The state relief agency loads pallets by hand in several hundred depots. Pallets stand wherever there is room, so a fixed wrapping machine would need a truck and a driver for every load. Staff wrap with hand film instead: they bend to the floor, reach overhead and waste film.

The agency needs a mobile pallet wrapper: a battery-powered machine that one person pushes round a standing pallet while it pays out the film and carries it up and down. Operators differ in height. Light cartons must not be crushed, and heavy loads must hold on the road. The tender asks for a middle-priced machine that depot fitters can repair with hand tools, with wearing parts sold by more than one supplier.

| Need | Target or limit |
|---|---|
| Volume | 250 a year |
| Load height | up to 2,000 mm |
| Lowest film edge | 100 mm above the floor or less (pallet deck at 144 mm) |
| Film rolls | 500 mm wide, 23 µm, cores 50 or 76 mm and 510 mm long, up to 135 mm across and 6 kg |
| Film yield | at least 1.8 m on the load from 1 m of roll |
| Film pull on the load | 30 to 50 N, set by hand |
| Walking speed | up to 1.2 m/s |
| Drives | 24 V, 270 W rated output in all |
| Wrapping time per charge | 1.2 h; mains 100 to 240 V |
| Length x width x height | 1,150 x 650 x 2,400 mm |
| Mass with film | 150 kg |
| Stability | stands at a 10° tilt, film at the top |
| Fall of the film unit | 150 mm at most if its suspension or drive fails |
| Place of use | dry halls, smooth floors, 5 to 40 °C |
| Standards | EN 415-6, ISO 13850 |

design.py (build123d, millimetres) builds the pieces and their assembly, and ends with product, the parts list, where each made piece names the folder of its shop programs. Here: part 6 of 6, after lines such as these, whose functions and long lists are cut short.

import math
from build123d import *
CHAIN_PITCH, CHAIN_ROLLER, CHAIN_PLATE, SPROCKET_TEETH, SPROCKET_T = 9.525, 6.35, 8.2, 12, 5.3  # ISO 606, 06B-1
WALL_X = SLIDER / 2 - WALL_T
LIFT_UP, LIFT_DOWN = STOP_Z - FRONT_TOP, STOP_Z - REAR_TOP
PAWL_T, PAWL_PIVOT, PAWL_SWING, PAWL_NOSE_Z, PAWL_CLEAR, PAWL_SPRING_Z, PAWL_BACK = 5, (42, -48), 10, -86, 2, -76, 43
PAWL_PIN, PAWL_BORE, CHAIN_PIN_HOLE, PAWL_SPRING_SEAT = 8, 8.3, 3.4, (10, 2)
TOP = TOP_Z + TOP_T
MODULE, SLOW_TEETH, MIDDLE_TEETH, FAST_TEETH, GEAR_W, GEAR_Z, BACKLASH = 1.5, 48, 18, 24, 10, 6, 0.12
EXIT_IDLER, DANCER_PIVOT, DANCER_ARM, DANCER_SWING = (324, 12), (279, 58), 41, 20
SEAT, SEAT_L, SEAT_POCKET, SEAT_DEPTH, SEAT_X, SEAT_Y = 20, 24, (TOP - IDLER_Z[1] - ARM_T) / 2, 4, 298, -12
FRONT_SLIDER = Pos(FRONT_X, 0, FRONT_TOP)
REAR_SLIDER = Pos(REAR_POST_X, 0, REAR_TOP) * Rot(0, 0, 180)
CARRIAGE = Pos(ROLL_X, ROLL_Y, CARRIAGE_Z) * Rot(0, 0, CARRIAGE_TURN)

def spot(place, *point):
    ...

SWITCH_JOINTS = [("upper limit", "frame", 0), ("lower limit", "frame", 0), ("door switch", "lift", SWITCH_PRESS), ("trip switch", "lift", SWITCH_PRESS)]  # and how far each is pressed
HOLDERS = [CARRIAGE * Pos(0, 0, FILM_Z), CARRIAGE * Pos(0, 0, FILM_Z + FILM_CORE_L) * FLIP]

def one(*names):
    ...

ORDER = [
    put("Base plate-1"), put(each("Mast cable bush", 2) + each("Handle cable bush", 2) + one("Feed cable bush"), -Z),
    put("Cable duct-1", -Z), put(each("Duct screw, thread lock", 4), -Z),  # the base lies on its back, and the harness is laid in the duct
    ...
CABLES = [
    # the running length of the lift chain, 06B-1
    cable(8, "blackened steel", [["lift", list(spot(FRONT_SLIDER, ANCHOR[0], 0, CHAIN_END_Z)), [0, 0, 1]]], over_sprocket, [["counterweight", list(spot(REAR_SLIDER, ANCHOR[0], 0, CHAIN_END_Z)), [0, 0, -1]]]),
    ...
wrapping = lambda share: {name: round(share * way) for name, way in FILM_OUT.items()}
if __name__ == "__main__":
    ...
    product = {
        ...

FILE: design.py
        "stops": [{"joint": "lift", "at": LIFT_UP, "between": ["Carriage arm-2", "Stop buffer-1"]}, {"joint": "lift", "at": -LIFT_DOWN, "between": ["Carriage arm-1", "Foot buffer-1"]},
                  {"joint": "trip plate", "at": 0, "between": ["Trip plate screw-1", "Carriage tray-1"]}, {"joint": "counterweight", "at": LIFT_DOWN, "between": ["Slider lid-1", "Stop buffer-2"]},
                  *[{"joint": "dancer", "at": at, "between": ["Dancer stop, thread lock-1", "Carriage lid-1"]} for at in (0, DANCER_SWING)]],
        "couples": [{"follows": "sprocket", "drive": "lift", "ratio": round(360 / (SPROCKET_TEETH * CHAIN_PITCH), 3), "cable": True},
                    {"follows": "counterweight", "drive": "lift", "ratio": -1, "cable": True},
                    {"follows": "moving bend", "drive": "lift", "ratio": 0.5, "cable": True}, {"follows": "fixed bend", "drive": "lift", "ratio": -0.5, "cable": True},
                    {"follows": "middle gear", "drive": "stretch", "ratio": -FAST_TEETH / MIDDLE_TEETH, "between": ["Middle gear-1", "Fast gear-1"]},
                    {"follows": "slow roller", "drive": "middle gear", "ratio": -MIDDLE_TEETH / SLOW_TEETH, "between": ["Slow gear-1", "Middle gear-1"]},
                    {"follows": "film motor", "drive": "stretch", "between": ["Motor pulley-1", "Roller pulley-1"], "belt": "Belt-1"}],
        "followers": [{"joint": "tension slide", "between": ["Tension slide-1", "Tension knob-1"], "toward": -1},
                      *[{"joint": SWITCH_JOINTS[k][0], "between": [f"Microswitch lever-{k + 1}", cam], "toward": -1} for k, cam in enumerate(one("Limit cam", "Limit cam", "Door bar", "Trip striker"))]],

        "springs": [{"copy": "Dancer spring-1", "from": ["tension slide", list(spot(CARRIAGE, SEAT_X, SEAT_Y + SEAT / 2 - SEAT_DEPTH, TOP - SEAT_POCKET))], "to": ["dancer", list(spot(CARRIAGE, SEAT_X, DANCER_PIVOT[1] - SEAT / 2 + SEAT_DEPTH, TOP - SEAT_POCKET))]},
                    *[{"copy": f"Pawl spring-{k}", "from": [pawl, list(spot(place, PAWL_BACK, 0, PAWL_SPRING_Z))], "to": [body, list(spot(place, WALL_X + PAWL_SPRING_SEAT[1], 0, PAWL_SPRING_Z))]}
                      for k, place, pawl, body in ((1, FRONT_SLIDER, "carriage pawl", "lift"), (2, REAR_SLIDER, "counterweight pawl", "counterweight"))]],
        "rolls": {"along": [-1, 0, 0], "wheels": [[f"{side} {end} wheel", f"{end.title()} tread-{k}"] for end in ("front", "rear") for k, side in ((1, "left"), (2, "right"))]},
        "drives": [{"joint": "lift", "by": ["Lift gearbox-1", "Lift gearbox output-1"], "rated": 700, "peak": 1000, "speed": 57},  # the worm locks itself
                   {"joint": "stretch", "by": ["Film motor-1", "Film motor shaft-1"], "rated": 2.2, "peak": 3.3, "speed": 3300}],
        "tools": [{"on": "Roll holder-1", "at": list(HOLDERS[0].position), "payload_kg": 6}],
        "cables": CABLES,
        "order": ORDER,
        "show": [{"move": {"lift": -LIFT_DOWN}, "seconds": 1},
                 {"move": {**wrapping(0.2), "dancer": 8}, "seconds": 0.6},
                 {"move": {**wrapping(1), "lift": LIFT_UP}, "seconds": 2.6},
                 {"move": wrapping(1.25), "seconds": 0.8},
                 {"move": {**wrapping(1.6), "lift": 0, "dancer": 0}, "seconds": 1.4}],
        "spec": {"size": [1012, 570, 2119], "grams": 125000,
                 "volts": 24, "watts": 270, "run_hours": 1.2},
    }
